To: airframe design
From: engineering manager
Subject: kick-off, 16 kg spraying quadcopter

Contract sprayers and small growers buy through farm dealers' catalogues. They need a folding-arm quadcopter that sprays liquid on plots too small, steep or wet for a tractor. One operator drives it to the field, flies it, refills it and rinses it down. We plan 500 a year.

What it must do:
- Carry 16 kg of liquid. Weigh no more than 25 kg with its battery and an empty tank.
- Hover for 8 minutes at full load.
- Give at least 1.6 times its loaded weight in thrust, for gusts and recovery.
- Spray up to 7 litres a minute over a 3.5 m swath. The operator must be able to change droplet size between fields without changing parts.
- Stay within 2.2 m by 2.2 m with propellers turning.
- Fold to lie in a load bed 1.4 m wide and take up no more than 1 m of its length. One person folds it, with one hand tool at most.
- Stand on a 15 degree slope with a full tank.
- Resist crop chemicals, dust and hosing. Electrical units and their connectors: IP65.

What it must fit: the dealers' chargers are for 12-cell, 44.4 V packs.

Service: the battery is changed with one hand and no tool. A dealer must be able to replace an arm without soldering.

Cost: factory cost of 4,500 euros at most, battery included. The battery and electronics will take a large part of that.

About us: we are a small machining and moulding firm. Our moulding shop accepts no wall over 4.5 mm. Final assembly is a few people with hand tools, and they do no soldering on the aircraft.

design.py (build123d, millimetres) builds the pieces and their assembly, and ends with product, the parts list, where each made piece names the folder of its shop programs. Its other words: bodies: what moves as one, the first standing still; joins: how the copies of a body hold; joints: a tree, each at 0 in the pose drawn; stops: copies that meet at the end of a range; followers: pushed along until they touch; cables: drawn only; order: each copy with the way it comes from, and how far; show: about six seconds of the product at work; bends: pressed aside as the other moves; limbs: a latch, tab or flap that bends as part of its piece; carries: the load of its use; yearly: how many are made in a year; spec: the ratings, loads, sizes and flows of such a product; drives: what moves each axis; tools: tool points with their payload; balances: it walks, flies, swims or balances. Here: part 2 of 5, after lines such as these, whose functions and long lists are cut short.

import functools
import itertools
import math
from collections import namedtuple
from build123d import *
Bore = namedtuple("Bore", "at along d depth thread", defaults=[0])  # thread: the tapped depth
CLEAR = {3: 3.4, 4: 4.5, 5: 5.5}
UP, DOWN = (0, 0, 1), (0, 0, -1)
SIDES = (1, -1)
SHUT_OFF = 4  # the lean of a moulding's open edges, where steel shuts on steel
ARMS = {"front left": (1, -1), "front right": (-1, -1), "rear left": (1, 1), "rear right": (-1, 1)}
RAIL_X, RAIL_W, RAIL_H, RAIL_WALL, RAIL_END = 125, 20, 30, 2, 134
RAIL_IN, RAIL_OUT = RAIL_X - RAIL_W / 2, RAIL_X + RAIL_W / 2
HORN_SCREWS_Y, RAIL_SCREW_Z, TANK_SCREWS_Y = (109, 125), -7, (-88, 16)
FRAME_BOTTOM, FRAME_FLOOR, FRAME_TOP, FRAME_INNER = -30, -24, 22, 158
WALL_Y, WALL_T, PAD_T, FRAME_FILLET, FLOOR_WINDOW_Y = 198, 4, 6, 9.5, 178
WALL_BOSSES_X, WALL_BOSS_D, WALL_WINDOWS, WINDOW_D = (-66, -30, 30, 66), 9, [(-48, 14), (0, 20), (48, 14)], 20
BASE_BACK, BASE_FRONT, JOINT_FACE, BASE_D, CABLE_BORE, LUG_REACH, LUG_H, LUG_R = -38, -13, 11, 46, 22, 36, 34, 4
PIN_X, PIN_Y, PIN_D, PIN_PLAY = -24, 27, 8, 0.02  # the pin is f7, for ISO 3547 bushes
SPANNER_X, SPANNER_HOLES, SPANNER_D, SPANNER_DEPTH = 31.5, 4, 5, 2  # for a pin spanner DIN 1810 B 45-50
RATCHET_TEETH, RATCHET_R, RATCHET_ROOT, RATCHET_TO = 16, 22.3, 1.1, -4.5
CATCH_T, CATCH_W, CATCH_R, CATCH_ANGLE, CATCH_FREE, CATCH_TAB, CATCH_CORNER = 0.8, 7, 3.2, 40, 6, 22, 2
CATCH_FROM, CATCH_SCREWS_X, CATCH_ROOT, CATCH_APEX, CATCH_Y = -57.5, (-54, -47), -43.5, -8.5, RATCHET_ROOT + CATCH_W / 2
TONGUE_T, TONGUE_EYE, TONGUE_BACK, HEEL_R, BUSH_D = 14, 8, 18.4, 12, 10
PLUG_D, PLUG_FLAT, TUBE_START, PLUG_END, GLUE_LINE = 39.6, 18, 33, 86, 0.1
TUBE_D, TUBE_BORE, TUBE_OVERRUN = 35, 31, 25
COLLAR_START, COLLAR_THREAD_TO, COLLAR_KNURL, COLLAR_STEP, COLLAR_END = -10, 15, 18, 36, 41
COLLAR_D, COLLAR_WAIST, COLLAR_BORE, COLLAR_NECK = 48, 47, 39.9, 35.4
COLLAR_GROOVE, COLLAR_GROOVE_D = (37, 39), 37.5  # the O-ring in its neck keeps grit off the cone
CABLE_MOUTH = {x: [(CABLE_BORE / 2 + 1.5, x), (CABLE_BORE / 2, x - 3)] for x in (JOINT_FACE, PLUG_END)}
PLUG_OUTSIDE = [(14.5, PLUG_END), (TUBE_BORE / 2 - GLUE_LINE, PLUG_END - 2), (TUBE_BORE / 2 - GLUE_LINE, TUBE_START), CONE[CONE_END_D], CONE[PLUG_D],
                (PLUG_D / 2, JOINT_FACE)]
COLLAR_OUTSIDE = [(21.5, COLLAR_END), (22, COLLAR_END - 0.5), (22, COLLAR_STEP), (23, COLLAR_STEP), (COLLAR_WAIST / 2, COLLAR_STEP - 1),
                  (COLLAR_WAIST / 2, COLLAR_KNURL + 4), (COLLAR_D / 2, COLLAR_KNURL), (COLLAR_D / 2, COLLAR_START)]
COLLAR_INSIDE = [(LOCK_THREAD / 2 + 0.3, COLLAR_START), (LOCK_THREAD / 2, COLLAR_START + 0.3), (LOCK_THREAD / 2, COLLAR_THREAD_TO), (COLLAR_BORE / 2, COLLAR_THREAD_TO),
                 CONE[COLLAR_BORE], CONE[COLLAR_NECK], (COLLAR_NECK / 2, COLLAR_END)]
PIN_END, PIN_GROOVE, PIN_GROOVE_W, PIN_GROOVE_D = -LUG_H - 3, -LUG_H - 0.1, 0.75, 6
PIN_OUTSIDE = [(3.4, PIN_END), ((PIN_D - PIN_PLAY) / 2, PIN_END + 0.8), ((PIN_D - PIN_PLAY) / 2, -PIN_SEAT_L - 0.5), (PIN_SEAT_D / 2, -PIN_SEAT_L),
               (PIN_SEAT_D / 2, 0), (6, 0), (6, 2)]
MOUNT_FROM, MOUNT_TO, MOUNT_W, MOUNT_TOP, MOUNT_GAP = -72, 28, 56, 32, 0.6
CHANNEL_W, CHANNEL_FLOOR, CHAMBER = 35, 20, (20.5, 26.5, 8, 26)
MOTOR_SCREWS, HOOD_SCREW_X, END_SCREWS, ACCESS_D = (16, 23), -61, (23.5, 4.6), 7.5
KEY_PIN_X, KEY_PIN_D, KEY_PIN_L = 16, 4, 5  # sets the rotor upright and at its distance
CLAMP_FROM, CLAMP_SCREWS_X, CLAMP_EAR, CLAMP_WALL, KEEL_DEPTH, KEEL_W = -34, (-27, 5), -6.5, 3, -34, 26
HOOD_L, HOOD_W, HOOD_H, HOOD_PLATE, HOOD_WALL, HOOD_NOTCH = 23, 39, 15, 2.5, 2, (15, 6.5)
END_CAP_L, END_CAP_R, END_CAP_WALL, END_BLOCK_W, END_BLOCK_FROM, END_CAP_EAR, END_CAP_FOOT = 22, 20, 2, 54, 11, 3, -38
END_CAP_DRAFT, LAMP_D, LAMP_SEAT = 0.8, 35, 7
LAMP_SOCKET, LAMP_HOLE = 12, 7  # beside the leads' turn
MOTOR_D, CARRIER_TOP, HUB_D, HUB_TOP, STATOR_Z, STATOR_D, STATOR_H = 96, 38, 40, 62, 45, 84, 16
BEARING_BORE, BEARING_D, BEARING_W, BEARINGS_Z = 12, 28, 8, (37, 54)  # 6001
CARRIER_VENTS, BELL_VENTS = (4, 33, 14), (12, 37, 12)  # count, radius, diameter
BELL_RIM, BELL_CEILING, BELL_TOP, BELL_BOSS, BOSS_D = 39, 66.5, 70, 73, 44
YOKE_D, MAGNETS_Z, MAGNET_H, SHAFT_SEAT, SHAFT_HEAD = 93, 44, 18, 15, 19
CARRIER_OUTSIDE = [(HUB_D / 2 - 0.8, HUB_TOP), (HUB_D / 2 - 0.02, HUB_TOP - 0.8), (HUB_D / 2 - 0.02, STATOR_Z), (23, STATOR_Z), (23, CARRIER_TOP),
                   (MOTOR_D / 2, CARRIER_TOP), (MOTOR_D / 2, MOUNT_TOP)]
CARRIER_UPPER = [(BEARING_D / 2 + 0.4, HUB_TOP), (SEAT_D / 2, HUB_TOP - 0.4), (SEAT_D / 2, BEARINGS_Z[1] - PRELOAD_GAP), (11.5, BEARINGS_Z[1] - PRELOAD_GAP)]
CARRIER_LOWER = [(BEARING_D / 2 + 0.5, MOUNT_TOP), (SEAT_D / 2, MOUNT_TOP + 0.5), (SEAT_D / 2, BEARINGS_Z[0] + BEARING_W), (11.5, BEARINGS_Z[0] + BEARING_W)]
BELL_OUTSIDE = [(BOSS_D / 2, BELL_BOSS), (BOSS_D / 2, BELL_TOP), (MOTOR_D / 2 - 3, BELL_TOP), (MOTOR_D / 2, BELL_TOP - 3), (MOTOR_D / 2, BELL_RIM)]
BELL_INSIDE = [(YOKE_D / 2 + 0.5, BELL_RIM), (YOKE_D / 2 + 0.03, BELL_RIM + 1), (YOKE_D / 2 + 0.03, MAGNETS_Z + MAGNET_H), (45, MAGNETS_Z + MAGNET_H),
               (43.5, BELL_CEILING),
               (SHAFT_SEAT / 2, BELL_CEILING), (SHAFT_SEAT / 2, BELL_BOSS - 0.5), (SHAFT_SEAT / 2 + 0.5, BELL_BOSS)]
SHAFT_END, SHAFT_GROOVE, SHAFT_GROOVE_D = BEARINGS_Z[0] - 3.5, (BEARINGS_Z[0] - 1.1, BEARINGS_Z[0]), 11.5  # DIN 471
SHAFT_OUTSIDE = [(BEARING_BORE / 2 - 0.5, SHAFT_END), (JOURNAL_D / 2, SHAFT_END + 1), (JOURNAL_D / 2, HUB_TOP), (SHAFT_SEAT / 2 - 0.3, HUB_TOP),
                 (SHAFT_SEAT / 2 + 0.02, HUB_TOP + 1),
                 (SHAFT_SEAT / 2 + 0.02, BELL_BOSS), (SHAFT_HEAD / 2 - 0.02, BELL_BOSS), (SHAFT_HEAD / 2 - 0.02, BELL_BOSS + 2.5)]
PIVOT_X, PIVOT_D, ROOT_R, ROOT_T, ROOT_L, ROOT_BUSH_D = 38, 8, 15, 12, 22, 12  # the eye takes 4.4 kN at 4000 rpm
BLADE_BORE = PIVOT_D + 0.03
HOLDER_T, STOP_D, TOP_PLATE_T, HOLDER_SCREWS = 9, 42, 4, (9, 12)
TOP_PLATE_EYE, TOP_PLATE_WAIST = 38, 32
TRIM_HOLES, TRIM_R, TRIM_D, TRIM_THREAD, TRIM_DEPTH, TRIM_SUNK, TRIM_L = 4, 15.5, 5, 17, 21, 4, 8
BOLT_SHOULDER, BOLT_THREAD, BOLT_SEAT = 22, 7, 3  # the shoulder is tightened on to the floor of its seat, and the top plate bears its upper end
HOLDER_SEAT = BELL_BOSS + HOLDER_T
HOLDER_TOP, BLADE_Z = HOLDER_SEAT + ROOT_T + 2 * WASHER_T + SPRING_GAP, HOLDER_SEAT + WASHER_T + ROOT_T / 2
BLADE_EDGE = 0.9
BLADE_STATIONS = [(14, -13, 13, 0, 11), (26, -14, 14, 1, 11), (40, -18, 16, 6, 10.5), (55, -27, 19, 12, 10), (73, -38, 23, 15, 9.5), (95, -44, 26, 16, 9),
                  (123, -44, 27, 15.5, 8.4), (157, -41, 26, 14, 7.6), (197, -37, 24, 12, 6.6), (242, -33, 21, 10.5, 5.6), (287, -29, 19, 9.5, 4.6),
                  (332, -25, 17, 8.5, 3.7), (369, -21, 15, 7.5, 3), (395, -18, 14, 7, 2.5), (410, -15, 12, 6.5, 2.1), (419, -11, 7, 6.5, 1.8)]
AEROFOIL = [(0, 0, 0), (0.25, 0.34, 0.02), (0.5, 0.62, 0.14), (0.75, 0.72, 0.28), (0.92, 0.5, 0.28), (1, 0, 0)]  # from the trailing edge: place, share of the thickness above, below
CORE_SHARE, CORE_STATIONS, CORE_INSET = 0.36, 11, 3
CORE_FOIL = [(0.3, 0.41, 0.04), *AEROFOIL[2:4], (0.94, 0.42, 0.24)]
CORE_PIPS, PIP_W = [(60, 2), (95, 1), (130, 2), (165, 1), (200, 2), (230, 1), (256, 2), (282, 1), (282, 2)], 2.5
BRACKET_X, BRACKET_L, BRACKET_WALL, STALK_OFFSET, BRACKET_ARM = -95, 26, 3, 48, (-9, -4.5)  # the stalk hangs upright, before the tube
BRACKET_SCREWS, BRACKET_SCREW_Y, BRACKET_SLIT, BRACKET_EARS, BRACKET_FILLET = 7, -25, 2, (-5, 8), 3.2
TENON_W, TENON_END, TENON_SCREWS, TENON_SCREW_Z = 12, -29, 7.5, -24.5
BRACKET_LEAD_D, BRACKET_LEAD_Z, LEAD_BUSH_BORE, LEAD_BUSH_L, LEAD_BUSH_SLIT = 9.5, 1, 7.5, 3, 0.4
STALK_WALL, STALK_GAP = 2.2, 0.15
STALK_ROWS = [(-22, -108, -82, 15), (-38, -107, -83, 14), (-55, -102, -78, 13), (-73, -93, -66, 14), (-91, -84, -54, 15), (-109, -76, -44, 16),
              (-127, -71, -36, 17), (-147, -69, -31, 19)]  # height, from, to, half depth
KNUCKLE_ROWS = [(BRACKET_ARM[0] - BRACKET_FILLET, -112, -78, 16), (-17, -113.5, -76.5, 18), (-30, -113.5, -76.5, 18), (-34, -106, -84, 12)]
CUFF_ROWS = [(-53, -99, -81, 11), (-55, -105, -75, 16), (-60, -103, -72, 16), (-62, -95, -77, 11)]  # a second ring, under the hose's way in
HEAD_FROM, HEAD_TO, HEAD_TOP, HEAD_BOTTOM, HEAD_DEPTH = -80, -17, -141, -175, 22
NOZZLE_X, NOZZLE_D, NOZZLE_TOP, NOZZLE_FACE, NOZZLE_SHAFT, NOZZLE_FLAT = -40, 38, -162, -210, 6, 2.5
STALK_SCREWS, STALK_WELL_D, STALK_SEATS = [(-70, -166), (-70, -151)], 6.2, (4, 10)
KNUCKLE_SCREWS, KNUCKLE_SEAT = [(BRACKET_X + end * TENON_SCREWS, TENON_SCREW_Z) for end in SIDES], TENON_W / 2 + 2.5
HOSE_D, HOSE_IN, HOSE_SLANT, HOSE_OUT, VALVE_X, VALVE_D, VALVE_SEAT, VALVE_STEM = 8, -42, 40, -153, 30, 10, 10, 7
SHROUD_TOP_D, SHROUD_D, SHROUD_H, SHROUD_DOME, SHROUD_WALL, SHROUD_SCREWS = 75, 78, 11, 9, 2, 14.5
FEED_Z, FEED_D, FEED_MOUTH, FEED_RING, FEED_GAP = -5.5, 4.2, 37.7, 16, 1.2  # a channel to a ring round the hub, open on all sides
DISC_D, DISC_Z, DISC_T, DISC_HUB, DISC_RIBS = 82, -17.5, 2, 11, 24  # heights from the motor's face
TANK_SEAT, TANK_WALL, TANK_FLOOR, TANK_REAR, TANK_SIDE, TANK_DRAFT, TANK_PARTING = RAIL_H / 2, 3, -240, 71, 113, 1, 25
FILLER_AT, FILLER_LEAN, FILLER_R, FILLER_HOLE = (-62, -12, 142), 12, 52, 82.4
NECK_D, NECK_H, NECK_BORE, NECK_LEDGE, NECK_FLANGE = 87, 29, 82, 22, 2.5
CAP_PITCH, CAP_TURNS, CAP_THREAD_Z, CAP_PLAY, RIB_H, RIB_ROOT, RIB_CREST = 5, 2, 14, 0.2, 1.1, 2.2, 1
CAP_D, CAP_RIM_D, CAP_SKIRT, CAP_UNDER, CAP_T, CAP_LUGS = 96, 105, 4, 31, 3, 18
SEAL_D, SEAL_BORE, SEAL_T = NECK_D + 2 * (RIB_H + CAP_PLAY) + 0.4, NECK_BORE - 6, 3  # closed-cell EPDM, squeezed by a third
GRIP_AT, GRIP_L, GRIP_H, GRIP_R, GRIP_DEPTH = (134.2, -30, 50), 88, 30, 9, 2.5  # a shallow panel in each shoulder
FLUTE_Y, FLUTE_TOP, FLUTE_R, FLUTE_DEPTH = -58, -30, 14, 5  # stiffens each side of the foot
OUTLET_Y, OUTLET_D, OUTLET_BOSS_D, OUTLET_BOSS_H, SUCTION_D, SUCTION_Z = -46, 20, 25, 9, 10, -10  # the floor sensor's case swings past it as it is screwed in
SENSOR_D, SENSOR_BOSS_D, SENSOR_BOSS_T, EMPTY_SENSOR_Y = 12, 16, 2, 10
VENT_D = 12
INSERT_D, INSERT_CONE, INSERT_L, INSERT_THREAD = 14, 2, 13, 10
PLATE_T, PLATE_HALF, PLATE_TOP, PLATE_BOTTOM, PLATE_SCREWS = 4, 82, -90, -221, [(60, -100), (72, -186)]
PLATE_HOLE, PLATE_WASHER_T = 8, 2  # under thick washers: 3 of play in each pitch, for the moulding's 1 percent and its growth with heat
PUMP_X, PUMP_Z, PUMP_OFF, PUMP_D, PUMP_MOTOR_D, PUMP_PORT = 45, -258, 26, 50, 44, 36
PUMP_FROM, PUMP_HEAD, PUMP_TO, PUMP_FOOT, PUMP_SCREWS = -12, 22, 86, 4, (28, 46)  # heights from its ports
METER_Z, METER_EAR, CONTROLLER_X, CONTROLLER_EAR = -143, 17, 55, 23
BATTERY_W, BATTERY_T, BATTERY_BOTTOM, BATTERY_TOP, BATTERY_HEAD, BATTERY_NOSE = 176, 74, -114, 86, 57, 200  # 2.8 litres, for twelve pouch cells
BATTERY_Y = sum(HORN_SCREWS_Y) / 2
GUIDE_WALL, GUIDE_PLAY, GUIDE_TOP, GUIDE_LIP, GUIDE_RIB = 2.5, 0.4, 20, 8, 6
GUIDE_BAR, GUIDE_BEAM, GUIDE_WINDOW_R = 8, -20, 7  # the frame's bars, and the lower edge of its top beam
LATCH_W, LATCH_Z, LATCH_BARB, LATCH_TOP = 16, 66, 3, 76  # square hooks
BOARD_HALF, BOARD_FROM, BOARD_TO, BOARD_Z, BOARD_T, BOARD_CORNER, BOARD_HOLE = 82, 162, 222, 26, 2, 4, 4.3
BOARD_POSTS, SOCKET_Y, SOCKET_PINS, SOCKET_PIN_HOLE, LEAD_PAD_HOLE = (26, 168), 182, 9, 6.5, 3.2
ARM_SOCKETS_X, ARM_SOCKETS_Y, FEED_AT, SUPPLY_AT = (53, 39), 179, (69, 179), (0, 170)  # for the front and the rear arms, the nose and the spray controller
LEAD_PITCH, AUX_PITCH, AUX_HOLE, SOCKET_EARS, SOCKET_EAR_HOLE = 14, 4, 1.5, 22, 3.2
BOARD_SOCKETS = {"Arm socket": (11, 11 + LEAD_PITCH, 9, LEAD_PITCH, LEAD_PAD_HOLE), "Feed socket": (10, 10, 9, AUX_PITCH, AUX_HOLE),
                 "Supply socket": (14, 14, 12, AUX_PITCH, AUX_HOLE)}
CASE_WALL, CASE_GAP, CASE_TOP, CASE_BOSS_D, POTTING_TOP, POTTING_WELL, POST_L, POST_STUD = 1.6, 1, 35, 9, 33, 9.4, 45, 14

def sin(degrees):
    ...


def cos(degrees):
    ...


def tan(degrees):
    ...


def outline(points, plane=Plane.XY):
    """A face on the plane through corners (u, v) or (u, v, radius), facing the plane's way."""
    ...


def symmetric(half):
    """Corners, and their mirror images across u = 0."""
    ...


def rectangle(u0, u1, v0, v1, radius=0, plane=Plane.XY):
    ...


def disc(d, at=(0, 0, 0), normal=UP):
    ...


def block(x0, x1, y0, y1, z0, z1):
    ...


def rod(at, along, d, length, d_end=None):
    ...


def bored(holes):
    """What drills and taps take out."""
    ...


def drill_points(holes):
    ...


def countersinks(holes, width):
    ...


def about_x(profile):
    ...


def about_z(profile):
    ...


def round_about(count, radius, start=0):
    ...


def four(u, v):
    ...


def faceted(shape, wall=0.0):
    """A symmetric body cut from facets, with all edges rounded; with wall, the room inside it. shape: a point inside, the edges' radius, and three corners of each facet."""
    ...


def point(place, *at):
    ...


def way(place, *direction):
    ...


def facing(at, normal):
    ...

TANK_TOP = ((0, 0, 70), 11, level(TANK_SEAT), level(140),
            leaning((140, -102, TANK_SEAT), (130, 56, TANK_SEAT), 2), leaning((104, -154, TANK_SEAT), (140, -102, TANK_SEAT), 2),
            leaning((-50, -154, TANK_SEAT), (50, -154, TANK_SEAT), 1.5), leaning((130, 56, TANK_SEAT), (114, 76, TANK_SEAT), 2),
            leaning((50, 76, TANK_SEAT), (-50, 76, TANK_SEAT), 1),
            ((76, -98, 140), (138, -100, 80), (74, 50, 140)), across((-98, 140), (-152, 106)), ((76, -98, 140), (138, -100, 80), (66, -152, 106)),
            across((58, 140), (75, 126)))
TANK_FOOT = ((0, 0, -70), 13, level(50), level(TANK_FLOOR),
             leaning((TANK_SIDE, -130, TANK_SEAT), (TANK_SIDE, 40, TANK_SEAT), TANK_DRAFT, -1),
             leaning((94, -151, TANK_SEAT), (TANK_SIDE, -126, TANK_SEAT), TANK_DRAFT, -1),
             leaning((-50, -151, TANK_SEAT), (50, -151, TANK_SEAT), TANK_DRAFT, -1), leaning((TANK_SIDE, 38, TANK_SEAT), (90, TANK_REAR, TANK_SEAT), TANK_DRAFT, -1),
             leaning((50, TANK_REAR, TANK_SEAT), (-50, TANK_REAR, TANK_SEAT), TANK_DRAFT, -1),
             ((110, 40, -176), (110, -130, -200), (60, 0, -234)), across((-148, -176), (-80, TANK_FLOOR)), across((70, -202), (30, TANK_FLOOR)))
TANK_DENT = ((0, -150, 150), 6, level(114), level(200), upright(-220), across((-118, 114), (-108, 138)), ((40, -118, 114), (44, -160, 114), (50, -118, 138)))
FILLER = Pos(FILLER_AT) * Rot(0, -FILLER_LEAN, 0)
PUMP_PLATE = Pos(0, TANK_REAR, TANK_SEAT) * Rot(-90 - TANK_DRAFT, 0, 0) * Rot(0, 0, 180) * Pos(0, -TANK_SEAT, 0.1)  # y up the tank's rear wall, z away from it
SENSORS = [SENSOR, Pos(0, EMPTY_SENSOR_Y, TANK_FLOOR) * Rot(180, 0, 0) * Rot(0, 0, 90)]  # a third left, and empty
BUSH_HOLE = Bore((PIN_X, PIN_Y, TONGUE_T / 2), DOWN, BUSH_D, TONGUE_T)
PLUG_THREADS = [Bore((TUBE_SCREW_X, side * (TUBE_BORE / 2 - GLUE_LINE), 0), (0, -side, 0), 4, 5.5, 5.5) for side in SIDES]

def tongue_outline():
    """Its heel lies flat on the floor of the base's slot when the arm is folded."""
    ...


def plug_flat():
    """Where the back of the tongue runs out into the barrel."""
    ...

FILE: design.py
def make_arm_plug():
    with BuildPart() as part:
        revolve(about_x([*PLUG_OUTSIDE, (CABLE_BORE / 2, JOINT_FACE), *CABLE_MOUTH[PLUG_END][::-1]]), Axis.X)
        extrude(plug_flat(), PLUG_D, both=True, mode=Mode.SUBTRACT)
        extrude(tongue_outline(), TONGUE_T / 2, both=True)
        add(bored([BUSH_HOLE, *PLUG_THREADS]), mode=Mode.SUBTRACT)
    return part.part


COLLAR_HOLES = [Bore((SPANNER_X, y * COLLAR_WAIST / 2, z * COLLAR_WAIST / 2), (0, -y, -z), SPANNER_D, SPANNER_DEPTH) for y, z in round_about(SPANNER_HOLES, 1, 45)]


def ratchet_gap():
    """Across the collar: a flat that lifts the catch as the collar is tightened, and a square flank that meets it on the way back."""
    return outline([(0, -RATCHET_R, RATCHET_ROOT), (COLLAR_D / 4, -RATCHET_R), (COLLAR_D / 4, -COLLAR_D / 2 - 1), (0, -COLLAR_D / 2 - 1)])


def make_lock_collar():
    with BuildPart() as part:
        revolve(about_x([*COLLAR_OUTSIDE, *COLLAR_INSIDE]), Axis.X)
        revolve(rectangle(*COLLAR_GROOVE, TUBE_D / 2, COLLAR_GROOVE_D / 2), Axis.X, mode=Mode.SUBTRACT)
        with BuildSketch(Plane.YZ.offset(COLLAR_START)):
            with PolarLocations(0, RATCHET_TEETH):
                add(ratchet_gap())
        extrude(amount=RATCHET_TO - COLLAR_START, mode=Mode.SUBTRACT)
        add(bored(COLLAR_HOLES) + drill_points(COLLAR_HOLES), mode=Mode.SUBTRACT)
    return part.part


def catch_corners():
    """The leaf's middle line: along the frame's underside, up to the ratchet, and down again as a tab for the finger."""
    root, bend = FRAME_BOTTOM - CATCH_T / 2, CATCH_R + CATCH_T / 2
    apex = Vector(CATCH_APEX, CATCH_Y, bend / cos(CATCH_ANGLE) - bend - CATCH_T / 2 - RATCHET_R)
    return [Vector(CATCH_FROM, CATCH_Y, root), Vector(CATCH_APEX - (apex.Z - root) / tan(CATCH_ANGLE), CATCH_Y, root), apex,
            apex + Vector(cos(CATCH_ANGLE), 0, -sin(CATCH_ANGLE)) * CATCH_TAB]


def make_lock_catch():
    """Drawn as it sits; free, its first bend is CATCH_FREE degrees steeper."""
    corners = catch_corners()
    with BuildPart() as part:
        with BuildLine():
            FilletPolyline(*corners, radius=CATCH_R + CATCH_T / 2)
        with BuildSketch(Plane(corners[0], x_dir=(0, 1, 0), z_dir=(1, 0, 0))):
            Rectangle(CATCH_W, CATCH_T)
        sweep()
        ends = part.edges().filter_by(lambda edge: edge.length < 1.01 * CATCH_T).group_by(Axis.X)
        fillet(ends[0] + ends[-1], CATCH_CORNER)
        add([rod((x, CATCH_Y, FRAME_BOTTOM), DOWN, CLEAR[3], CATCH_T) for x in CATCH_SCREWS_X], mode=Mode.SUBTRACT)
    return part.part


def make_hinge_pin():
    with BuildPart() as part:
        revolve(about_z([(0, PIN_END), *PIN_OUTSIDE, (0, PIN_OUTSIDE[-1][1])]), Axis.Z)
        revolve(rectangle(PIN_GROOVE_D / 2, PIN_D, PIN_GROOVE - PIN_GROOVE_W, PIN_GROOVE, plane=Plane.XZ), Axis.Z, mode=Mode.SUBTRACT)
    return part.part


# ---------------------------------------------------------------- Motor mount

MOUNT_HOLES = [Bore((x, y, MOUNT_TOP), DOWN, CLEAR[4], MOUNT_TOP) for x, y in four(*MOTOR_SCREWS)]
HOOD_HOLES = [Bore((HOOD_SCREW_X, side * MOTOR_SCREWS[1], MOUNT_TOP), DOWN, 3, 9, 7.5) for side in SIDES]
END_HOLES = [Bore((MOUNT_TO, side * END_SCREWS[0], END_SCREWS[1]), (-1, 0, 0), 3, 8, 6) for side in SIDES]
KEY_HOLE = Bore((KEY_PIN_X, 0, CHANNEL_FLOOR), DOWN, KEY_PIN_D, 3)
CLAMP_SCREWS = [(x, side * MOTOR_SCREWS[1]) for x in CLAMP_SCREWS_X for side in SIDES]
CLAMP_THREADS = [Bore((x, y, MOUNT_GAP), UP, 4, CHAMBER[2], CHAMBER[2]) for x, y in CLAMP_SCREWS]
# The motor's screws bear on the mount alone; their heads lie in the clamp's wide holes.
CLAMP_HOLES = [Bore((x, y, -MOUNT_GAP), DOWN, d, -MOUNT_GAP - CLAMP_EAR + 1) for d, spots in ((ACCESS_D, four(*MOTOR_SCREWS)), (CLEAR[4], CLAMP_SCREWS)) for x, y in spots]


def mount_section():
    """An extruded saddle: the tube's seat, a channel for the speed controller, and a chamber on each side."""
    with BuildSketch() as sketch:
        add(outline(symmetric([(MOUNT_W / 2, MOUNT_GAP, 1.5), (MOUNT_W / 2, MOUNT_TOP, 1.5), (CHANNEL_W / 2, MOUNT_TOP, 0.5), (CHANNEL_W / 2, CHANNEL_FLOOR, 0.5)])))
        Circle(TUBE_D / 2, mode=Mode.SUBTRACT)
        for side in SIDES:
            add(rectangle(side * CHAMBER[0], side * CHAMBER[1], *CHAMBER[2:], 0.7), mode=Mode.SUBTRACT)
    return sketch.face()


def clamp_section():
    """An extruded half ring with two ears, and a keel that guards the arm's end."""
    with BuildSketch() as sketch:
        Circle(TUBE_D / 2 + CLAMP_WALL)
        add(rectangle(-MOUNT_W / 2, MOUNT_W / 2, CLAMP_EAR, -MOUNT_GAP, 1))
        add(rectangle(-2, 2, KEEL_DEPTH + 1, 0))
        add(rectangle(-KEEL_W / 2, KEEL_W / 2, KEEL_DEPTH, KEEL_DEPTH + 4, 1.5))
        Circle(TUBE_D / 2, mode=Mode.SUBTRACT)
        add(rectangle(-MOUNT_W, MOUNT_W, -MOUNT_GAP, MOUNT_W), mode=Mode.SUBTRACT)
    return sketch.face()


def make_motor_mount():
    with BuildPart() as part:
        extrude(Plane.YZ.offset(MOUNT_FROM) * mount_section(), MOUNT_TO - MOUNT_FROM, dir=(1, 0, 0))
        add(bored([*MOUNT_HOLES, *HOOD_HOLES, *END_HOLES, *CLAMP_THREADS, KEY_HOLE]), mode=Mode.SUBTRACT)
    return part.part


def make_mount_clamp():
    with BuildPart() as part:
        extrude(Plane.YZ.offset(CLAMP_FROM) * clamp_section(), MOUNT_TO - CLAMP_FROM, dir=(1, 0, 0))
        add(bored(CLAMP_HOLES), mode=Mode.SUBTRACT)
    return part.part


def hood_body(wall=0.0):
    face = rectangle(wall - HOOD_L / 2, HOOD_L / 2 - wall, wall - HOOD_W / 2, HOOD_W / 2 - wall, 3.5 - wall)
    return Solid.extrude_taper(face, (0, 0, HOOD_H - wall), 2)


def hood_notch():
    """The phase leads' way to the motor."""
    width, height = HOOD_NOTCH
    return Solid.extrude(outline(symmetric([(width / 2 + height * tan(SHUT_OFF), 0), (width / 2, height, 1)]), Plane.YZ.offset(HOOD_L / 2 - 4)), (HOOD_L, 0, 0))


def make_controller_hood():
    """Covers the speed controller's capacitors and the phase plug; ribbed on top, with an ear for each screw."""
    with BuildPart() as part:
        extrude(rectangle(-HOOD_L / 2 - 0.5, HOOD_L / 2 + 0.5, -MOUNT_W / 2, MOUNT_W / 2, 3), HOOD_PLATE, taper=2)
        add(hood_body())
        for x in (-6, 0, 6):
            extrude(rectangle(x - 0.9, x + 0.9, 4 - HOOD_W / 2, HOOD_W / 2 - 4, plane=Plane.XY.offset(HOOD_H)), 2.5, taper=3)
        for x in (-7, 7):
            extrude(rectangle(x - 0.9, x + 0.9, 1 - MOUNT_W / 2, MOUNT_W / 2 - 1, plane=Plane.XY.offset(HOOD_PLATE)), HOOD_H - 5, taper=1)
        add([hood_body(HOOD_WALL), hood_notch()], mode=Mode.SUBTRACT)
        add([rod((0, side * MOTOR_SCREWS[1], 0), UP, CLEAR[3], HOOD_PLATE) for side in SIDES], mode=Mode.SUBTRACT)
    return part.part


def end_block_outline(wall=0.0):
    return rectangle(wall - END_BLOCK_W / 2, END_BLOCK_W / 2 - wall, END_BLOCK_FROM + wall, MOUNT_TOP - 0.5 - wall, 3.5 - wall)


def end_cap_room(wall):
    with BuildPart() as part:
        with BuildSketch() as sketch:
            add(end_block_outline(wall))
            Circle(END_CAP_R - wall)
            fillet([v for v in sketch.vertices() if abs(v.X) < END_CAP_R], 1 + wall)
        extrude(amount=END_CAP_L - wall, taper=END_CAP_DRAFT)
        fillet(part.faces().sort_by(Axis.Z)[-1].edges(), 1)
    return part.part


def make_end_cap():
    """A square block shuts the mount's channel; the round barrel under it shuts the tube and holds the arm's lamp. The leads turn inside both."""
    length, narrowing = END_CAP_L + LAMP_SEAT, 2 * tan(END_CAP_DRAFT)
    with BuildPart() as part:
        extrude(end_block_outline(), END_CAP_L, taper=END_CAP_DRAFT)
        fillet(part.faces().sort_by(Axis.Z)[-1].edges(), 2)
        add(rod((0, 0, 0), UP, 2 * END_CAP_R, length, 2 * END_CAP_R - narrowing * length))
        fillet([edge for edge in part.edges(Select.NEW) if edge.center().Z > 1], 1)
        extrude(rectangle(-END_BLOCK_W / 2, END_BLOCK_W / 2, MOUNT_GAP, END_BLOCK_FROM + 4, 3), END_CAP_EAR, taper=END_CAP_DRAFT)
        for x in (-5, 5):  # the foot, which it stands on when the arm is laid down
            extrude(rectangle(x - 1.1, x + 1.1, END_CAP_FOOT + 1, 2 - END_CAP_R), END_CAP_L - 1, taper=0.6)
        extrude(rectangle(-8, 8, END_CAP_FOOT, END_CAP_FOOT + 2.6, 0.8), END_CAP_L, taper=0.6)
        add(end_cap_room(END_CAP_WALL), mode=Mode.SUBTRACT)
        revolve(about_z([(0, END_CAP_L), (LAMP_D / 2, END_CAP_L, 1), (LAMP_D / 2 + 0.1, length), (0, length)]), Axis.Z, mode=Mode.SUBTRACT)
        add([rod((side * END_SCREWS[0], END_SCREWS[1], 0), UP, CLEAR[3], END_CAP_EAR) for side in SIDES], mode=Mode.SUBTRACT)
        add(rod((LAMP_SOCKET, 0, END_CAP_L - END_CAP_WALL), UP, LAMP_HOLE, END_CAP_WALL), mode=Mode.SUBTRACT)
    return part.part


# ---------------------------------------------------------------- Motor and propeller

CARRIER_HOLES = [Bore((x, y, MOUNT_TOP), UP, 4, CARRIER_TOP - MOUNT_TOP, CARRIER_TOP - MOUNT_TOP) for x, y in four(*MOTOR_SCREWS)]
CARRIER_HOLES += [Bore((x, y, MOUNT_TOP), UP, CARRIER_VENTS[2], CARRIER_TOP - MOUNT_TOP) for x, y in round_about(*CARRIER_VENTS[:2], 180)[1:]]
BELL_HOLES = [Bore((x, y, BELL_BOSS), DOWN, 4, BELL_BOSS - BELL_CEILING, BELL_BOSS - BELL_CEILING) for x, y in four(*HOLDER_SCREWS)]
BELL_HOLES += [Bore((x, y, BELL_TOP), DOWN, BELL_VENTS[2], BELL_TOP - BELL_CEILING) for x, y in round_about(*BELL_VENTS[:2], 15)]
HOLDER_HOLES = [Bore((side * PIVOT_X, 0, HOLDER_SEAT), DOWN, 6, HOLDER_T, HOLDER_T) for side in SIDES]
HOLDER_HOLES += [Bore((x, y, HOLDER_TOP), DOWN, CLEAR[4], HOLDER_TOP - BELL_BOSS) for x, y in four(*HOLDER_SCREWS)]
HOLDER_SEATS = [Bore(hole.at, DOWN, PIVOT_D, BOLT_SEAT) for hole in HOLDER_HOLES[:2]]
HOLDER_PILOT = Bore((0, 0, HOLDER_TOP), DOWN, SHAFT_HEAD, HOLDER_TOP - BELL_BOSS)
HOLDER_TRIMS = [Bore((x, y, BELL_BOSS), UP, TRIM_D, TRIM_DEPTH, TRIM_THREAD) for x, y in round_about(TRIM_HOLES, TRIM_R)]
TOP_PLATE_HOLES = [Bore((side * PIVOT_X, 0, TOP_PLATE_T), DOWN, BLADE_BORE, TOP_PLATE_T) for side in SIDES]
TOP_PLATE_SCREWS = [Bore((x, y, TOP_PLATE_T), DOWN, CLEAR[4], TOP_PLATE_T) for x, y in four(*HOLDER_SCREWS)]


def make_stator_carrier():
    """The vent toward the hinge is open to the rim, and the phase leads leave through it."""
    _, radius, width = CARRIER_VENTS
    with BuildPart() as part:
        revolve(about_z([*CARRIER_OUTSIDE, *CARRIER_LOWER, *CARRIER_UPPER[::-1]]), Axis.Z)
        with BuildSketch(Plane.XY.offset(MOUNT_TOP)):
            with Locations((-MOTOR_D / 2, 0)):
                SlotCenterToCenter(MOTOR_D - 2 * radius, width)
        extrude(amount=CARRIER_TOP - MOUNT_TOP, mode=Mode.SUBTRACT)
        add(bored(CARRIER_HOLES), mode=Mode.SUBTRACT)
    return part.part


def make_motor_bell():
    with BuildPart() as part:
        revolve(about_z([*BELL_OUTSIDE, *BELL_INSIDE]), Axis.Z)
        add(bored(BELL_HOLES), mode=Mode.SUBTRACT)
    return part.part


def make_motor_shaft():
    with BuildPart() as part:
        revolve(about_z([(0, SHAFT_END), *SHAFT_OUTSIDE, (0, SHAFT_OUTSIDE[-1][1])]), Axis.Z)
        revolve(rectangle(SHAFT_GROOVE_D / 2, BEARING_BORE, *SHAFT_GROOVE, plane=Plane.XZ), Axis.Z, mode=Mode.SUBTRACT)
    return part.part


def holder_outline():
    with BuildSketch() as sketch:
        SlotCenterToCenter(2 * PIVOT_X, 2 * ROOT_R + 1)
        Circle(BOSS_D / 2)
        fillet([v for v in sketch.vertices() if abs(v.X) < BOSS_D / 2 and abs(v.Y) > 1], 8)
    return sketch.face()


def make_propeller_holder():
    """The round boss stops the folded blades, and the top plate is screwed down on it. The bell shuts the trim screws in."""
    with BuildPart() as part:
        extrude(Plane.XY.offset(BELL_BOSS) * holder_outline(), HOLDER_T, dir=UP)
        extrude(disc(STOP_D, (0, 0, HOLDER_SEAT)), HOLDER_TOP - HOLDER_SEAT)
        add(bored([*HOLDER_HOLES, *HOLDER_SEATS, *HOLDER_TRIMS, HOLDER_PILOT]), mode=Mode.SUBTRACT)
    return part.part


def top_plate_outline():
    with BuildSketch() as sketch:
        Rectangle(2 * PIVOT_X, TOP_PLATE_WAIST)
        with Locations(*[(side * PIVOT_X, 0) for side in SIDES]):
            Circle(TOP_PLATE_EYE / 2)
        fillet([v for v in sketch.vertices() if abs(v.X) < PIVOT_X], TOP_PLATE_EYE / 2)
    return sketch.face()


def make_holder_plate():
    """A tie between the two blade bolts, which fit its reamed holes."""
    with BuildPart() as part:
        extrude(top_plate_outline(), TOP_PLATE_T, dir=UP)
        add(bored(TOP_PLATE_HOLES + TOP_PLATE_SCREWS), mode=Mode.SUBTRACT)
    return part.part


def skin_points(station, row, hand, share=1):
    """The upper and the lower point of a station, at one place of its chord."""
    (x, trailing, leading, pitch, thickness), (place, over, under) = station, row
    y, swell = trailing + place * (leading - trailing), thickness - BLADE_EDGE
    middle = y * tan(pitch) + (swell * (over - under) / 2 if pitch > 5 else 0)
    return [Vector(x, hand * y, middle + side * share * (BLADE_EDGE + swell * (over + under)) / 2) for side in SIDES]


def aerofoil(station, hand):
    top, bottom = (list(points) for points in zip(*(skin_points(station, row, hand) for row in AEROFOIL)))
    places = [row[0] for row in AEROFOIL]
    return Face(Wire([Edge.make_spline(top, parameters=places), Edge.make_line(top[-1], bottom[-1]), Edge.make_spline(bottom, parameters=places),
                      Edge.make_line(bottom[0], top[0])]))


def core_section(station, hand):
    top, bottom = zip(*(skin_points(station, row, hand, CORE_SHARE) for row in CORE_FOIL))
    return Face(Wire.make_polygon([*top, *bottom[::-1]]))


@functools.cache
def blade_foil(hand, core=False):
    """hand 1 turns anticlockwise, seen from above."""
    with BuildPart() as part:
        if core:
            loft([core_section(station, hand) for station in BLADE_STATIONS[:CORE_STATIONS]], ruled=True)
        else:
            loft([aerofoil(station, hand) for station in BLADE_STATIONS])
    return part.part


@functools.cache
def blade_body(hand, core=False):
    end, r, half = (ROOT_L - CORE_INSET, ROOT_R - CORE_INSET, CORE_SHARE * ROOT_T / 2 + 0.1) if core else (ROOT_L, ROOT_R, ROOT_T / 2)
    shoulder = () if core else (7,)
    root = outline([(end, -r, *shoulder), (end, r, *shoulder), (-r, r, r - 3), (-r, -r, r - 3)])
    with BuildPart() as part:
        add(blade_foil(hand, core))
        for side in SIDES:
            extrude(root, side * half, taper=2)
    return part.part


def core_middle(x, row, hand):
    middles = [skin_points(station, CORE_FOIL[row], hand, 0)[0] for station in BLADE_STATIONS]
    a, b = next(pair for pair in zip(middles, middles[1:]) if x < pair[1].X)
    return a + (b - a) * ((x - a.X) / (b.X - a.X))


def core_pips(hand):
    """From the core's middle up and down through the blade's skin."""
    with BuildPart() as pip:
        for side in SIDES:
            extrude(rectangle(-PIP_W / 2, PIP_W / 2, -PIP_W / 2, PIP_W / 2), side * ROOT_T * 0.6, taper=3)
    return [Pos(core_middle(x, row, hand)) * pip.part for x, row in CORE_PIPS]


def blade_eye(d=ROOT_BUSH_D):
    return rod((0, 0, -ROOT_T), UP, d, 2 * ROOT_T)


def blade_core(hand):
    """The first shot, round the bronze bush."""
    with BuildPart() as part:
        add(blade_body(hand, True))
        add([pip & blade_foil(hand) for pip in core_pips(hand)])
        add(blade_eye(), mode=Mode.SUBTRACT)
    return part.part


def blade(hand):
    """The second shot, over core and bush."""
    with BuildPart() as part:
        add(blade_body(hand))
        add(blade_eye(), mode=Mode.SUBTRACT)
        add(blade_body(hand, True), mode=Mode.SUBTRACT)
        add(core_pips(hand), mode=Mode.SUBTRACT)
    return part.part


def make_blade_core_ccw():
    return blade_core(1)


def make_blade_core_cw():
    return blade_core(-1)


def make_blade_ccw():
    return blade(1)


def make_blade_cw():
    return blade(-1)


# ---------------------------------------------------------------- Nozzle


BRACKET_R = TUBE_D / 2 + BRACKET_WALL
BRACKET_EAR_HOLES = [Bore((end * BRACKET_SCREWS, BRACKET_SCREW_Y, BRACKET_EARS[0]), UP, CLEAR[4], -BRACKET_EARS[0] - BRACKET_SLIT / 2) for end in SIDES]

BRACKET_KEY = Bore((0, 0, -BRACKET_R), UP, 4, BRACKET_WALL + 0.5, BRACKET_WALL + 0.5)  # this screw's tip stands in a hole of the tube, and sets the stalk upright
BRACKET_HOLES = [*BRACKET_EAR_HOLES, BRACKET_KEY, Bore((0, BRACKET_R + BRACKET_FILLET, BRACKET_LEAD_Z), (0, -1, 0), BRACKET_LEAD_D, BRACKET_FILLET + BRACKET_WALL + 2),
                 Bore((0, STALK_OFFSET, BRACKET_ARM[1]), DOWN, BRACKET_LEAD_D, BRACKET_ARM[1] - TENON_END)]
BRACKET_HOLES += [Bore((end * BRACKET_SCREWS, BRACKET_SCREW_Y, BRACKET_EARS[1]), DOWN, 4, depth, depth) for end in SIDES for depth in [BRACKET_EARS[1] - BRACKET_SLIT / 2]]
BRACKET_HOLES += [Bore((end * TENON_SCREWS, STALK_OFFSET + TENON_W / 2, TENON_SCREW_Z), (0, -1, 0), 3, TENON_W, TENON_W) for end in SIDES]


def bracket_section():
    """A ring with an ear, and an arm that ends in a tenon for the stalk."""
    near, far = STALK_OFFSET - TENON_W / 2, STALK_OFFSET + TENON_W / 2
    with BuildSketch() as sketch:
        Circle(BRACKET_R)
        add(rectangle(BRACKET_SCREW_Y - 4.5, 0, *BRACKET_EARS, 1.5))
        add(outline([(0, BRACKET_ARM[1]), (far, BRACKET_ARM[1], 2), (far, TENON_END, 1), (near, TENON_END, 1), (near, BRACKET_ARM[0], BRACKET_FILLET), (0, BRACKET_ARM[0])]))
        fillet([v for v in sketch.vertices() if math.isclose(math.hypot(v.X, v.Y), BRACKET_R) and abs(v.Y) > 1], BRACKET_FILLET)
        Circle(TUBE_D / 2, mode=Mode.SUBTRACT)
    return sketch.face()


def make_stalk_bracket():
    """The slit ring clamps the tube. The nozzle's lead leaves the tube through the ring, and goes down through the tenon."""
    with BuildPart() as part:
        extrude(Plane.YZ * bracket_section(), BRACKET_L / 2, both=True)
        add(block(-BRACKET_L, BRACKET_L, 2 * BRACKET_SCREW_Y, 0, -BRACKET_SLIT / 2, BRACKET_SLIT / 2), mode=Mode.SUBTRACT)
        add(bored(BRACKET_HOLES), mode=Mode.SUBTRACT)
    return part.part


def stalk_arch(y, x0, x1, depth, wall):
    foot, a, b = -3 - wall, x0 + wall, x1 - wall
    crown = foot + (depth - wall - foot) * 4 / 3
    arch = Edge.make_bezier((a, y, foot), (a + 0.5, y, crown), (b - 0.5, y, crown), (b, y, foot))
    return Wire([arch, Edge.make_line((b, y, foot), (a, y, foot))])


@functools.cache
def stalk_body(wall=0.0):
    """Half of the curved stalk, its two rings and its head, reaching a little past the parting."""
    shank = Solid.make_loft([stalk_arch(*row, wall) for row in STALK_ROWS])
    rings = [Solid.make_loft([stalk_arch(y + wall * inward, *row, wall) for (y, *row), inward in zip(rows, (-1, -0.6, 0.6, 0.6))], ruled=True)
             for rows in (KNUCKLE_ROWS, CUFF_ROWS)]
    plan = rectangle(HEAD_FROM + wall, HEAD_TO - wall, HEAD_BOTTOM + wall, HEAD_TOP - wall, 7.5 - wall, Plane.XY.offset(-3))
    head = Solid.extrude_taper(plan, (0, 0, HEAD_DEPTH + 3 - wall), 2)
    head = head.fillet(6 - wall, head.faces().sort_by(Axis.Z)[-1].edges())
    return shank.fuse(*rings, head)


def stalk_openings():
    """The seats of the bracket's tenon and of the motor, and the hose's ways in and out."""
    half = BRACKET_L / 2 + 0.2 + TENON_W / 2 * tan(SHUT_OFF)
    return [Solid.extrude_taper(rectangle(BRACKET_X - half, BRACKET_X + half, TENON_END - 0.8, 0), (0, 0, TENON_W / 2), SHUT_OFF),
            rod((NOZZLE_X, HEAD_BOTTOM - 5, 0), (0, 1, 0), NOZZLE_D, NOZZLE_TOP - HEAD_BOTTOM + 5),
            Pos(BRACKET_X - 10, HOSE_IN) * Rot(0, 0, -HOSE_SLANT) * rod((-26, 0, 0), (1, 0, 0), HOSE_D + 10, 40), rod((HEAD_TO - 5, HOSE_OUT, 0), (1, 0, 0), HOSE_D + 3, 10)]


def stalk_wells(seat, wall=0.0):
    seats = [(*at, seat) for at in STALK_SCREWS] + [(*at, KNUCKLE_SEAT) for at in KNUCKLE_SCREWS]
    return [rod((x, y, z if not wall else 0), UP, STALK_WELL_D + 2 * wall, 30, STALK_WELL_D + 0.7 + 2 * wall) for x, y, z in seats]


def stalk_half(seat, hole):
    """One shell of the stalk: the knuckle round the bracket's tenon, the curved shank, and the head that grips the motor. Its screw bosses are cored from outside."""
    with BuildPart() as part:
        add(stalk_body())
        add(stalk_body(STALK_WALL), mode=Mode.SUBTRACT)
        add(stalk_body(STALK_WALL / 2) & Solid.extrude_taper(rectangle(NOZZLE_X - NOZZLE_D / 2 - 2, HEAD_TO, NOZZLE_TOP - 3.8, NOZZLE_TOP - 2.2), (0, 0, HEAD_DEPTH),
            -0.6))
        add([post & stalk_body(STALK_WALL / 2) for post in stalk_wells(seat, 1.8)])
        add(stalk_openings() + stalk_wells(seat), mode=Mode.SUBTRACT)
        add([rod((x, y, -1), UP, hole, seat + 2, hole + 0.24) for x, y in STALK_SCREWS], mode=Mode.SUBTRACT)
        add([rod((x, y, 0), UP, CLEAR[3], KNUCKLE_SEAT) for x, y in KNUCKLE_SCREWS], mode=Mode.SUBTRACT)
        split(bisect_by=Plane.XY.offset(STALK_GAP))
    return part.part


def make_stalk_cover():
    return stalk_half(STALK_SEATS[0], CLEAR[3])


def make_stalk_base():
    with BuildPart() as part:
        add(stalk_half(STALK_SEATS[1], 2.3).mirror(Plane.XY))
    return part.part


def shroud_body(wall=0.0):
    return Solid.revolve(about_z([(0, -SHROUD_H), (SHROUD_D / 2 - wall, -SHROUD_H), (SHROUD_TOP_D / 2 - wall, -wall, SHROUD_DOME - wall), (0, -wall)]), 360, Axis.Z)


def feed_channel():
    return rod((FEED_RING / 2 - 1, 0, FEED_Z), (1, 0, 0), FEED_D - 0.6, SHROUD_D / 2, FEED_D + 0.1)


SHROUD_THREADS = [Bore((VALVE_X, 0, VALVE_SEAT), DOWN, VALVE_D, VALVE_SEAT + SHROUD_WALL, VALVE_STEM + 0.5), Bore((SHROUD_D / 2, 0, FEED_Z), (-1, 0, 0), 5, 10, 6.5)]


def shroud_blank():
    """Stands still under the motor, and leads the liquid from the check valve inward to the disc's hub."""
    ring_end, ring, rib, root = DISC_Z + DISC_T + FEED_GAP, FEED_RING / 2, FEED_D / 2 + SHROUD_WALL - 0.2, SHROUD_WALL / 2
    with BuildPart() as feed:
        extrude(outline(symmetric([(rib + 2, -1), (rib + 2, -SHROUD_WALL), (rib + 0.2, -SHROUD_WALL, root), (rib, FEED_Z - rib, rib - 0.1)]), Plane.YZ), SHROUD_D / 2)
        add(rod((VALVE_X, 0, -1), DOWN, VALVE_D + 3.2, 3, VALVE_D + 3))
        add(shroud_body(SHROUD_WALL / 2), mode=Mode.INTERSECT)
    with BuildPart() as part:
        add(shroud_body())
        add(rod((VALVE_X, 0, 2 - SHROUD_H), UP, 2 * (FEED_MOUTH - VALVE_X) + 0.1, VALVE_SEAT + SHROUD_H - 2, VALVE_D + 5))
        add(shroud_body(SHROUD_WALL), mode=Mode.SUBTRACT)
        add(feed.part)
        revolve(about_z([(0, -1), (ring + 4, -1), (ring + 4, -SHROUD_WALL), (ring + 1.9, -SHROUD_WALL, 1.2 * root), (ring + 1.7, ring_end), (0, ring_end)]), Axis.Z)
        revolve(about_z([(0, -SHROUD_WALL), (ring - 0.1, -SHROUD_WALL, root), (ring + 0.1, ring_end), (0, ring_end)]), Axis.Z, mode=Mode.SUBTRACT)
        add(rod((0, 0, -SHROUD_WALL), UP, NOZZLE_SHAFT + 1, SHROUD_WALL), mode=Mode.SUBTRACT)
        add([rod((VALVE_X, 0, 1), UP, VALVE_D - 1.6, VALVE_SEAT, VALVE_D - 1.3), rod((VALVE_X, 0, FEED_Z), UP, FEED_D - 0.2, VALVE_SEAT, FEED_D), feed_channel()],
            mode=Mode.SUBTRACT)
        add([rod((0, side * SHROUD_SCREWS, -SHROUD_H), UP, CLEAR[3], SHROUD_H) for side in SIDES], mode=Mode.SUBTRACT)
    return part.part


def make_spray_shroud():
    with BuildPart() as part:
        add(shroud_blank())
        add(bored(SHROUD_THREADS), mode=Mode.SUBTRACT)
    return part.part


def shaft_flat(play):
    """The nozzle shaft's end, with its flat."""
    return disc(NOZZLE_SHAFT + 2 * play) - rectangle(NOZZLE_FLAT + play, NOZZLE_SHAFT, -NOZZLE_SHAFT, NOZZLE_SHAFT)


def make_spray_disc():
    """Ribs carry the liquid to the rim, where it leaves as droplets."""
    floor = DISC_Z + DISC_T
    with BuildPart() as part:
        revolve(about_z([(0, DISC_Z), (DISC_D / 2 - 6, DISC_Z), (DISC_D / 2, DISC_Z + 3), (DISC_D / 2, DISC_Z + 4), (DISC_D / 2 - 2, DISC_Z + 4),
                         (DISC_D / 2 - 6.5, floor),
                         (DISC_HUB / 2, floor), (DISC_HUB / 2 - 0.2, DISC_Z + 11), (0, DISC_Z + 11)]), Axis.Z)
        rib = Solid.extrude_taper(rectangle(FEED_RING / 2 + 4, DISC_D / 2 - 3, -0.6, 0.6, plane=Plane.XY.offset(floor - 0.2)), (0, 0, 2), 2)
        with PolarLocations(0, DISC_RIBS):
            add(rib)
        extrude(Pos(0, 0, floor) * shaft_flat(0.01), 9.5, dir=UP, taper=-0.6, mode=Mode.SUBTRACT)
        add(rod((0, 0, DISC_Z), UP, CLEAR[3], DISC_T), mode=Mode.SUBTRACT)
    return part.part


# ---------------------------------------------------------------- Tank

TANK_INSERTS = [facing((side * TANK_SIDE, y, RAIL_SCREW_Z), (side, 0, 0)) for side in SIDES for y in TANK_SCREWS_Y]
TANK_INSERTS += [PUMP_PLATE * Pos(side * x, y, 0) for side in SIDES for x, y in PLATE_SCREWS]
OUTLET_BOSS = Pos(0, OUTLET_Y, TANK_FLOOR)
OUTLET = OUTLET_BOSS * Pos(0, 0, -OUTLET_BOSS_H)
TANK_HOLES = [Bore(point(place, 0, 0, 1), way(place, *DOWN), d, TANK_WALL + 5)
              for place, d in [(OUTLET_BOSS * Rot(180, 0, 0), OUTLET_BOSS_D), *((sensor, SENSOR_BOSS_D) for sensor in SENSORS)]]
INSERT_HOLES = [Bore(place.position, way(place, *DOWN), INSERT_D, TANK_WALL + 5) for place in TANK_INSERTS]


def tank_hollows(wall):
    """The panel and the flute of each side."""
    with BuildPart() as panel:
        Box(GRIP_L + 2 * wall, GRIP_H + 2 * wall, 3 * GRIP_R + 2 * wall)
        fillet(panel.edges(), GRIP_R + wall)
    r = FLUTE_R + wall
    flute = Solid.revolve(outline([(0, r), (r, r, r - 0.01), (r, TANK_FLOOR), (0, TANK_FLOOR)], Plane.XZ), 360, Axis.Z)
    left = [Plane(GRIP_AT, x_dir=(-10, 158, 0), z_dir=(158, 10, 5.5)).location * Pos(0, 0, 1.5 * GRIP_R - GRIP_DEPTH) * panel.part,
            Pos(TANK_SIDE, FLUTE_Y, TANK_SEAT) * Rot(0, TANK_DRAFT, 0) * Pos(FLUTE_R - FLUTE_DEPTH, 0, FLUTE_TOP - TANK_SEAT) * flute]
    return [*left, *(hollow.mirror(Plane.YZ) for hollow in left)]


def tank_body(wall=0.0):
    boss = outline([(0, -wall), (FILLER_R - wall * 0.8, -wall, 5 - wall), (FILLER_R - wall + 45 * tan(FILLER_LEAN + 3), -45), (0, -45)], Plane.XZ)
    hollows = tank_hollows(wall)
    with BuildPart() as part:
        add(faceted(TANK_TOP, wall))
        add(faceted(TANK_FOOT, wall))
        add([faceted(TANK_DENT, -wall), *hollows], mode=Mode.SUBTRACT)
        add(FILLER * Solid.revolve(boss, 360, Axis.Z))
    return part.part


def make_tank():
    """Its shoulders rest on the rails; its floor falls to the outlet from all sides."""
    with BuildPart() as part:
        add(tank_body())
        add(tank_body(TANK_WALL), mode=Mode.SUBTRACT)
        add(rod(point(FILLER, 0, 0, 5), way(FILLER, *DOWN), FILLER_HOLE, 12), mode=Mode.SUBTRACT)
        add(bored(TANK_HOLES + INSERT_HOLES), mode=Mode.SUBTRACT)
        add(countersinks(INSERT_HOLES, INSERT_CONE), mode=Mode.SUBTRACT)
    return part.part


def thread_rib(root_r, height, z, turns):
    """A right-handed trapezoidal rib of whole turns, which starts on +y; a negative height points inward."""
    foot = -math.copysign(0.3, height)
    section = outline([(root_r + foot, z - RIB_ROOT / 2), (root_r, z - RIB_ROOT / 2), (root_r + height, z - RIB_CREST / 2), (root_r + height, z + RIB_CREST / 2),
                       (root_r, z + RIB_ROOT / 2), (root_r + foot, z + RIB_ROOT / 2)], Plane.XZ)
    half_turn = Solid.sweep(section, Edge.make_helix(CAP_PITCH, CAP_PITCH / 2, root_r, (0, 0, z)), is_frenet=True)
    return [Pos(0, 0, k * CAP_PITCH / 2) * Rot(0, 0, 90 + 180 * k) * half_turn for k in range(2 * turns)]


def make_filler_neck():
    """Spin-welded into the tank. The strainer hangs on its ledge."""
    r, bore = NECK_D / 2, NECK_BORE / 2
    with BuildPart() as part:
        revolve(about_z([(bore - 1.9, -3), (bore, -3), (bore, 0), (r + 4, 0), (r + 4, NECK_FLANGE), (r, NECK_FLANGE), (r, NECK_H), (bore + 0.1, NECK_H),
                         (bore, NECK_LEDGE), (bore - 1.4, NECK_LEDGE)]), Axis.Z)
        add(thread_rib(r, RIB_H, CAP_THREAD_Z, CAP_TURNS))
    return part.part


def make_tank_cap():
    """One turn of thread bears under the neck's; it is shallow enough to strip off the mould's core."""
    r, top = NECK_D / 2 + RIB_H + CAP_PLAY, CAP_UNDER + CAP_T
    with BuildPart() as part:
        revolve(about_z([(r + 0.18, CAP_SKIRT), (CAP_D / 2 - 0.6, CAP_SKIRT), (CAP_D / 2, top - CAP_T), (CAP_RIM_D / 2 - 1.5, top - CAP_T),
                         (CAP_RIM_D / 2 - 1.5, top), (14, top), (12, top + 1.5),
                         (VENT_D / 2, top + 1.5), (VENT_D / 2, CAP_UNDER), (r - 0.1, CAP_UNDER)]), Axis.Z)
        add(thread_rib(r + 0.15, -RIB_H, CAP_THREAD_Z - (RIB_ROOT + RIB_CREST) / 2 + 0.15, 1))
        lug = Solid.extrude_taper(rectangle(CAP_D / 2 - 2, CAP_RIM_D / 2, -1.8, 1.8, 1.2, Plane.XY.offset(top)), (0, 0, -13), 2)
        with PolarLocations(0, CAP_LUGS):
            add(lug)
    return part.part


def make_cap_seal():
    with BuildPart() as part:
        with BuildSketch():
            Circle(SEAL_D / 2)
            Circle(SEAL_BORE / 2, mode=Mode.SUBTRACT)
        extrude(amount=SEAL_T)
    return part.part


PUMP_SCREW_AT = [(-side * PUMP_X + end * PUMP_SCREWS[0], PUMP_Z + PUMP_SCREWS[1]) for side in SIDES for end in SIDES]
METER_EARS, CONTROLLER_EARS = ([(x, METER_Z + end * ear) for end in SIDES] for x, ear in ((0, METER_EAR), (CONTROLLER_X, CONTROLLER_EAR)))
PLATE_THREADS = [Bore((x, y, PLATE_T), DOWN, d, PLATE_T, PLATE_T) for d, spots in ((4, PUMP_SCREW_AT), (3, METER_EARS + CONTROLLER_EARS)) for x, y in spots]


def pump_plate_outline():
    with BuildSketch() as sketch:
        add(outline(symmetric([(PLATE_HALF - 14, PLATE_TOP, 6), (PLATE_HALF, METER_Z + 24, 20), (PLATE_HALF, PLATE_BOTTOM, 6)])))
        add([rectangle(-68, -14, -168, -112, 6), rectangle(-58, 44, -200, -176, 6)], mode=Mode.SUBTRACT)
        with Locations(*[(side * x, y) for side in SIDES for x, y in PLATE_SCREWS]):
            Circle(PLATE_HOLE / 2, mode=Mode.SUBTRACT)
    return sketch.face()


def make_pump_plate():
    with BuildPart() as part:
        extrude(pump_plate_outline(), PLATE_T, dir=UP)
        add(bored(PLATE_THREADS), mode=Mode.SUBTRACT)
    return part.part


# ---------------------------------------------------------------- Battery bay and boards

GUIDE_REACH = RAIL_IN - BATTERY_W / 2 - GUIDE_PLAY
GUIDE_BOSSES = [(y - BATTERY_Y, RAIL_SCREW_Z) for y in HORN_SCREWS_Y]


def guide_boss(width, z, height):
    """An oblong over both screws, which narrows toward the rail."""
    (x0, y), (x1, _) = GUIDE_BOSSES
    return Solid.extrude_taper(rectangle(x0 - width / 2, x1 + width / 2, y - width / 2, y + width / 2, width / 2 - 0.5, Plane.XY.offset(z)), (0, 0, height), 0.8)


def guide_well(wall=0.0):
    return guide_boss(11 + 2 * wall, -1, GUIDE_REACH - 2 + 1.5 * wall)


def latch_outline():
    """The finger and its hook, as (height, distance from the battery)."""
    inner = [(GUIDE_TOP, 0), (LATCH_Z, 0), (LATCH_Z, -LATCH_BARB), (LATCH_Z + 1.5, -LATCH_BARB), (LATCH_TOP, 0)]
    return outline([*inner, (LATCH_TOP, GUIDE_WALL), (GUIDE_TOP, GUIDE_WALL)], Plane.YZ)


def guide_windows():
    """Two in the frame, on either side of its middle bar."""
    half = BATTERY_T / 2 + GUIDE_PLAY + GUIDE_WALL
    return [rectangle(side * GUIDE_BAR / 3, side * (half - GUIDE_BAR), BATTERY_BOTTOM + GUIDE_BAR - GUIDE_WALL, GUIDE_BEAM, GUIDE_WINDOW_R) for side in SIDES]


def make_battery_guide():
    """An open frame with a lip along each upright, a ledge under the battery and a sprung latch on top; z points to the rail, on which its shelf lies."""
    half, foot, corner = BATTERY_T / 2 + GUIDE_PLAY, BATTERY_BOTTOM - GUIDE_WALL, 4
    back, outside = Plane.XY.offset(GUIDE_WALL), [(half + GUIDE_WALL, foot, corner + GUIDE_WALL), (half + GUIDE_WALL, GUIDE_TOP)]
    with BuildPart() as way_in:
        extrude(outline(symmetric([(half, BATTERY_BOTTOM, corner), (half, GUIDE_TOP - 5, 10), (half + 1.3, GUIDE_TOP, 10), (half + 1.3, GUIDE_TOP + 5)])), -GUIDE_LIP, taper=-0.6)
        fillet(way_in.faces().sort_by(Axis.Z)[-1].edges(), GUIDE_WALL / 2)
    with BuildPart() as part:
        with BuildSketch():
            add(outline(symmetric([*outside, (LATCH_W / 2 + 4, GUIDE_TOP, 5), (LATCH_W / 2, GUIDE_TOP + 9)])))
            add(guide_windows(), mode=Mode.SUBTRACT)
        extrude(amount=GUIDE_WALL)
        extrude(outline(symmetric(outside)), -GUIDE_LIP, taper=0.6)
        add(way_in.part, mode=Mode.SUBTRACT)
        extrude(latch_outline(), LATCH_W / 2, both=True)
        for x in (-21, 21):
            extrude(rectangle(x - 0.9, x + 0.9, GUIDE_BEAM + 2, RAIL_H / 2 + 1, plane=back), GUIDE_RIB, taper=1)
        extrude(rectangle(-24, 24, RAIL_H / 2 - 0.3, RAIL_H / 2 + 3, plane=back), GUIDE_REACH + 4, taper=0.6)
        add(guide_boss(15, 0, GUIDE_REACH))
        fillet(part.edges(Select.NEW).filter_by(lambda edge: edge.center().Z > 1), 1)
        add([guide_well()] + [rod((x, y, 0), UP, CLEAR[5], GUIDE_REACH) for x, y in GUIDE_BOSSES], mode=Mode.SUBTRACT)
    return part.part


BOARD_SCREWS = [(x, WALL_Y) for x in WALL_BOSSES_X] + [(side * BOARD_POSTS[0], BOARD_POSTS[1]) for side in SIDES]
TAIL_SCREWS = [BOARD_SCREWS[k] for k in (0, 3, 4, 5)]
SOCKET_EAR_AT = [(side * SOCKET_EARS, SOCKET_Y) for side in SIDES]
BOARD_TOP, CASE_FLOOR, POST_TOP = BOARD_Z + BOARD_T, FRAME_TOP + CASE_WALL, FRAME_FLOOR + POST_L
SOCKETS_AT = {"Arm socket": [(sx * ARM_SOCKETS_X[sy > 0], ARM_SOCKETS_Y) for sx, sy in ARMS.values()], "Feed socket": [FEED_AT], "Supply socket": [SUPPLY_AT]}


def board_outline(beyond=0.0, z=0):
    return rectangle(-BOARD_HALF - beyond, BOARD_HALF + beyond, BOARD_FROM - beyond, BOARD_TO + beyond, BOARD_CORNER + beyond, Plane.XY.offset(z))


def socket_pins(name, x=0, y=0):
    """Plus, minus."""
    return [(x, y - end * BOARD_SOCKETS[name][3] / 2) for end in SIDES]


def socket_outline(name, gap=0.0):
    x, y = (size / 2 + gap for size in BOARD_SOCKETS[name][:2])
    return disc(2 * x) if x == y else rectangle(-x, x, -y, y, x)


def make_distribution_board():
    with BuildPart() as part:
        with BuildSketch():
            add(board_outline())
            with Locations(*BOARD_SCREWS):
                Circle(BOARD_HOLE / 2, mode=Mode.SUBTRACT)
            with Locations(*[(side * SOCKET_PINS, SOCKET_Y) for side in SIDES]):
                Circle(SOCKET_PIN_HOLE / 2, mode=Mode.SUBTRACT)
            with Locations(*SOCKET_EAR_AT):
                Circle(SOCKET_EAR_HOLE / 2, mode=Mode.SUBTRACT)
            for name, places in SOCKETS_AT.items():
                with Locations(*[pin for at in places for pin in socket_pins(name, *at)]):
                    Circle(BOARD_SOCKETS[name][4] / 2, mode=Mode.SUBTRACT)
        extrude(amount=BOARD_T)
    return part.part


def case_body(wall=0.0, top=CASE_TOP):
    with BuildPart() as part:
        extrude(board_outline(CASE_GAP + CASE_WALL - wall, FRAME_TOP + wall), top - FRAME_TOP - wall, taper=-1)
        fillet(part.faces().sort_by(Axis.Z)[0].edges(), CASE_WALL + 1 - wall)
    return part.part
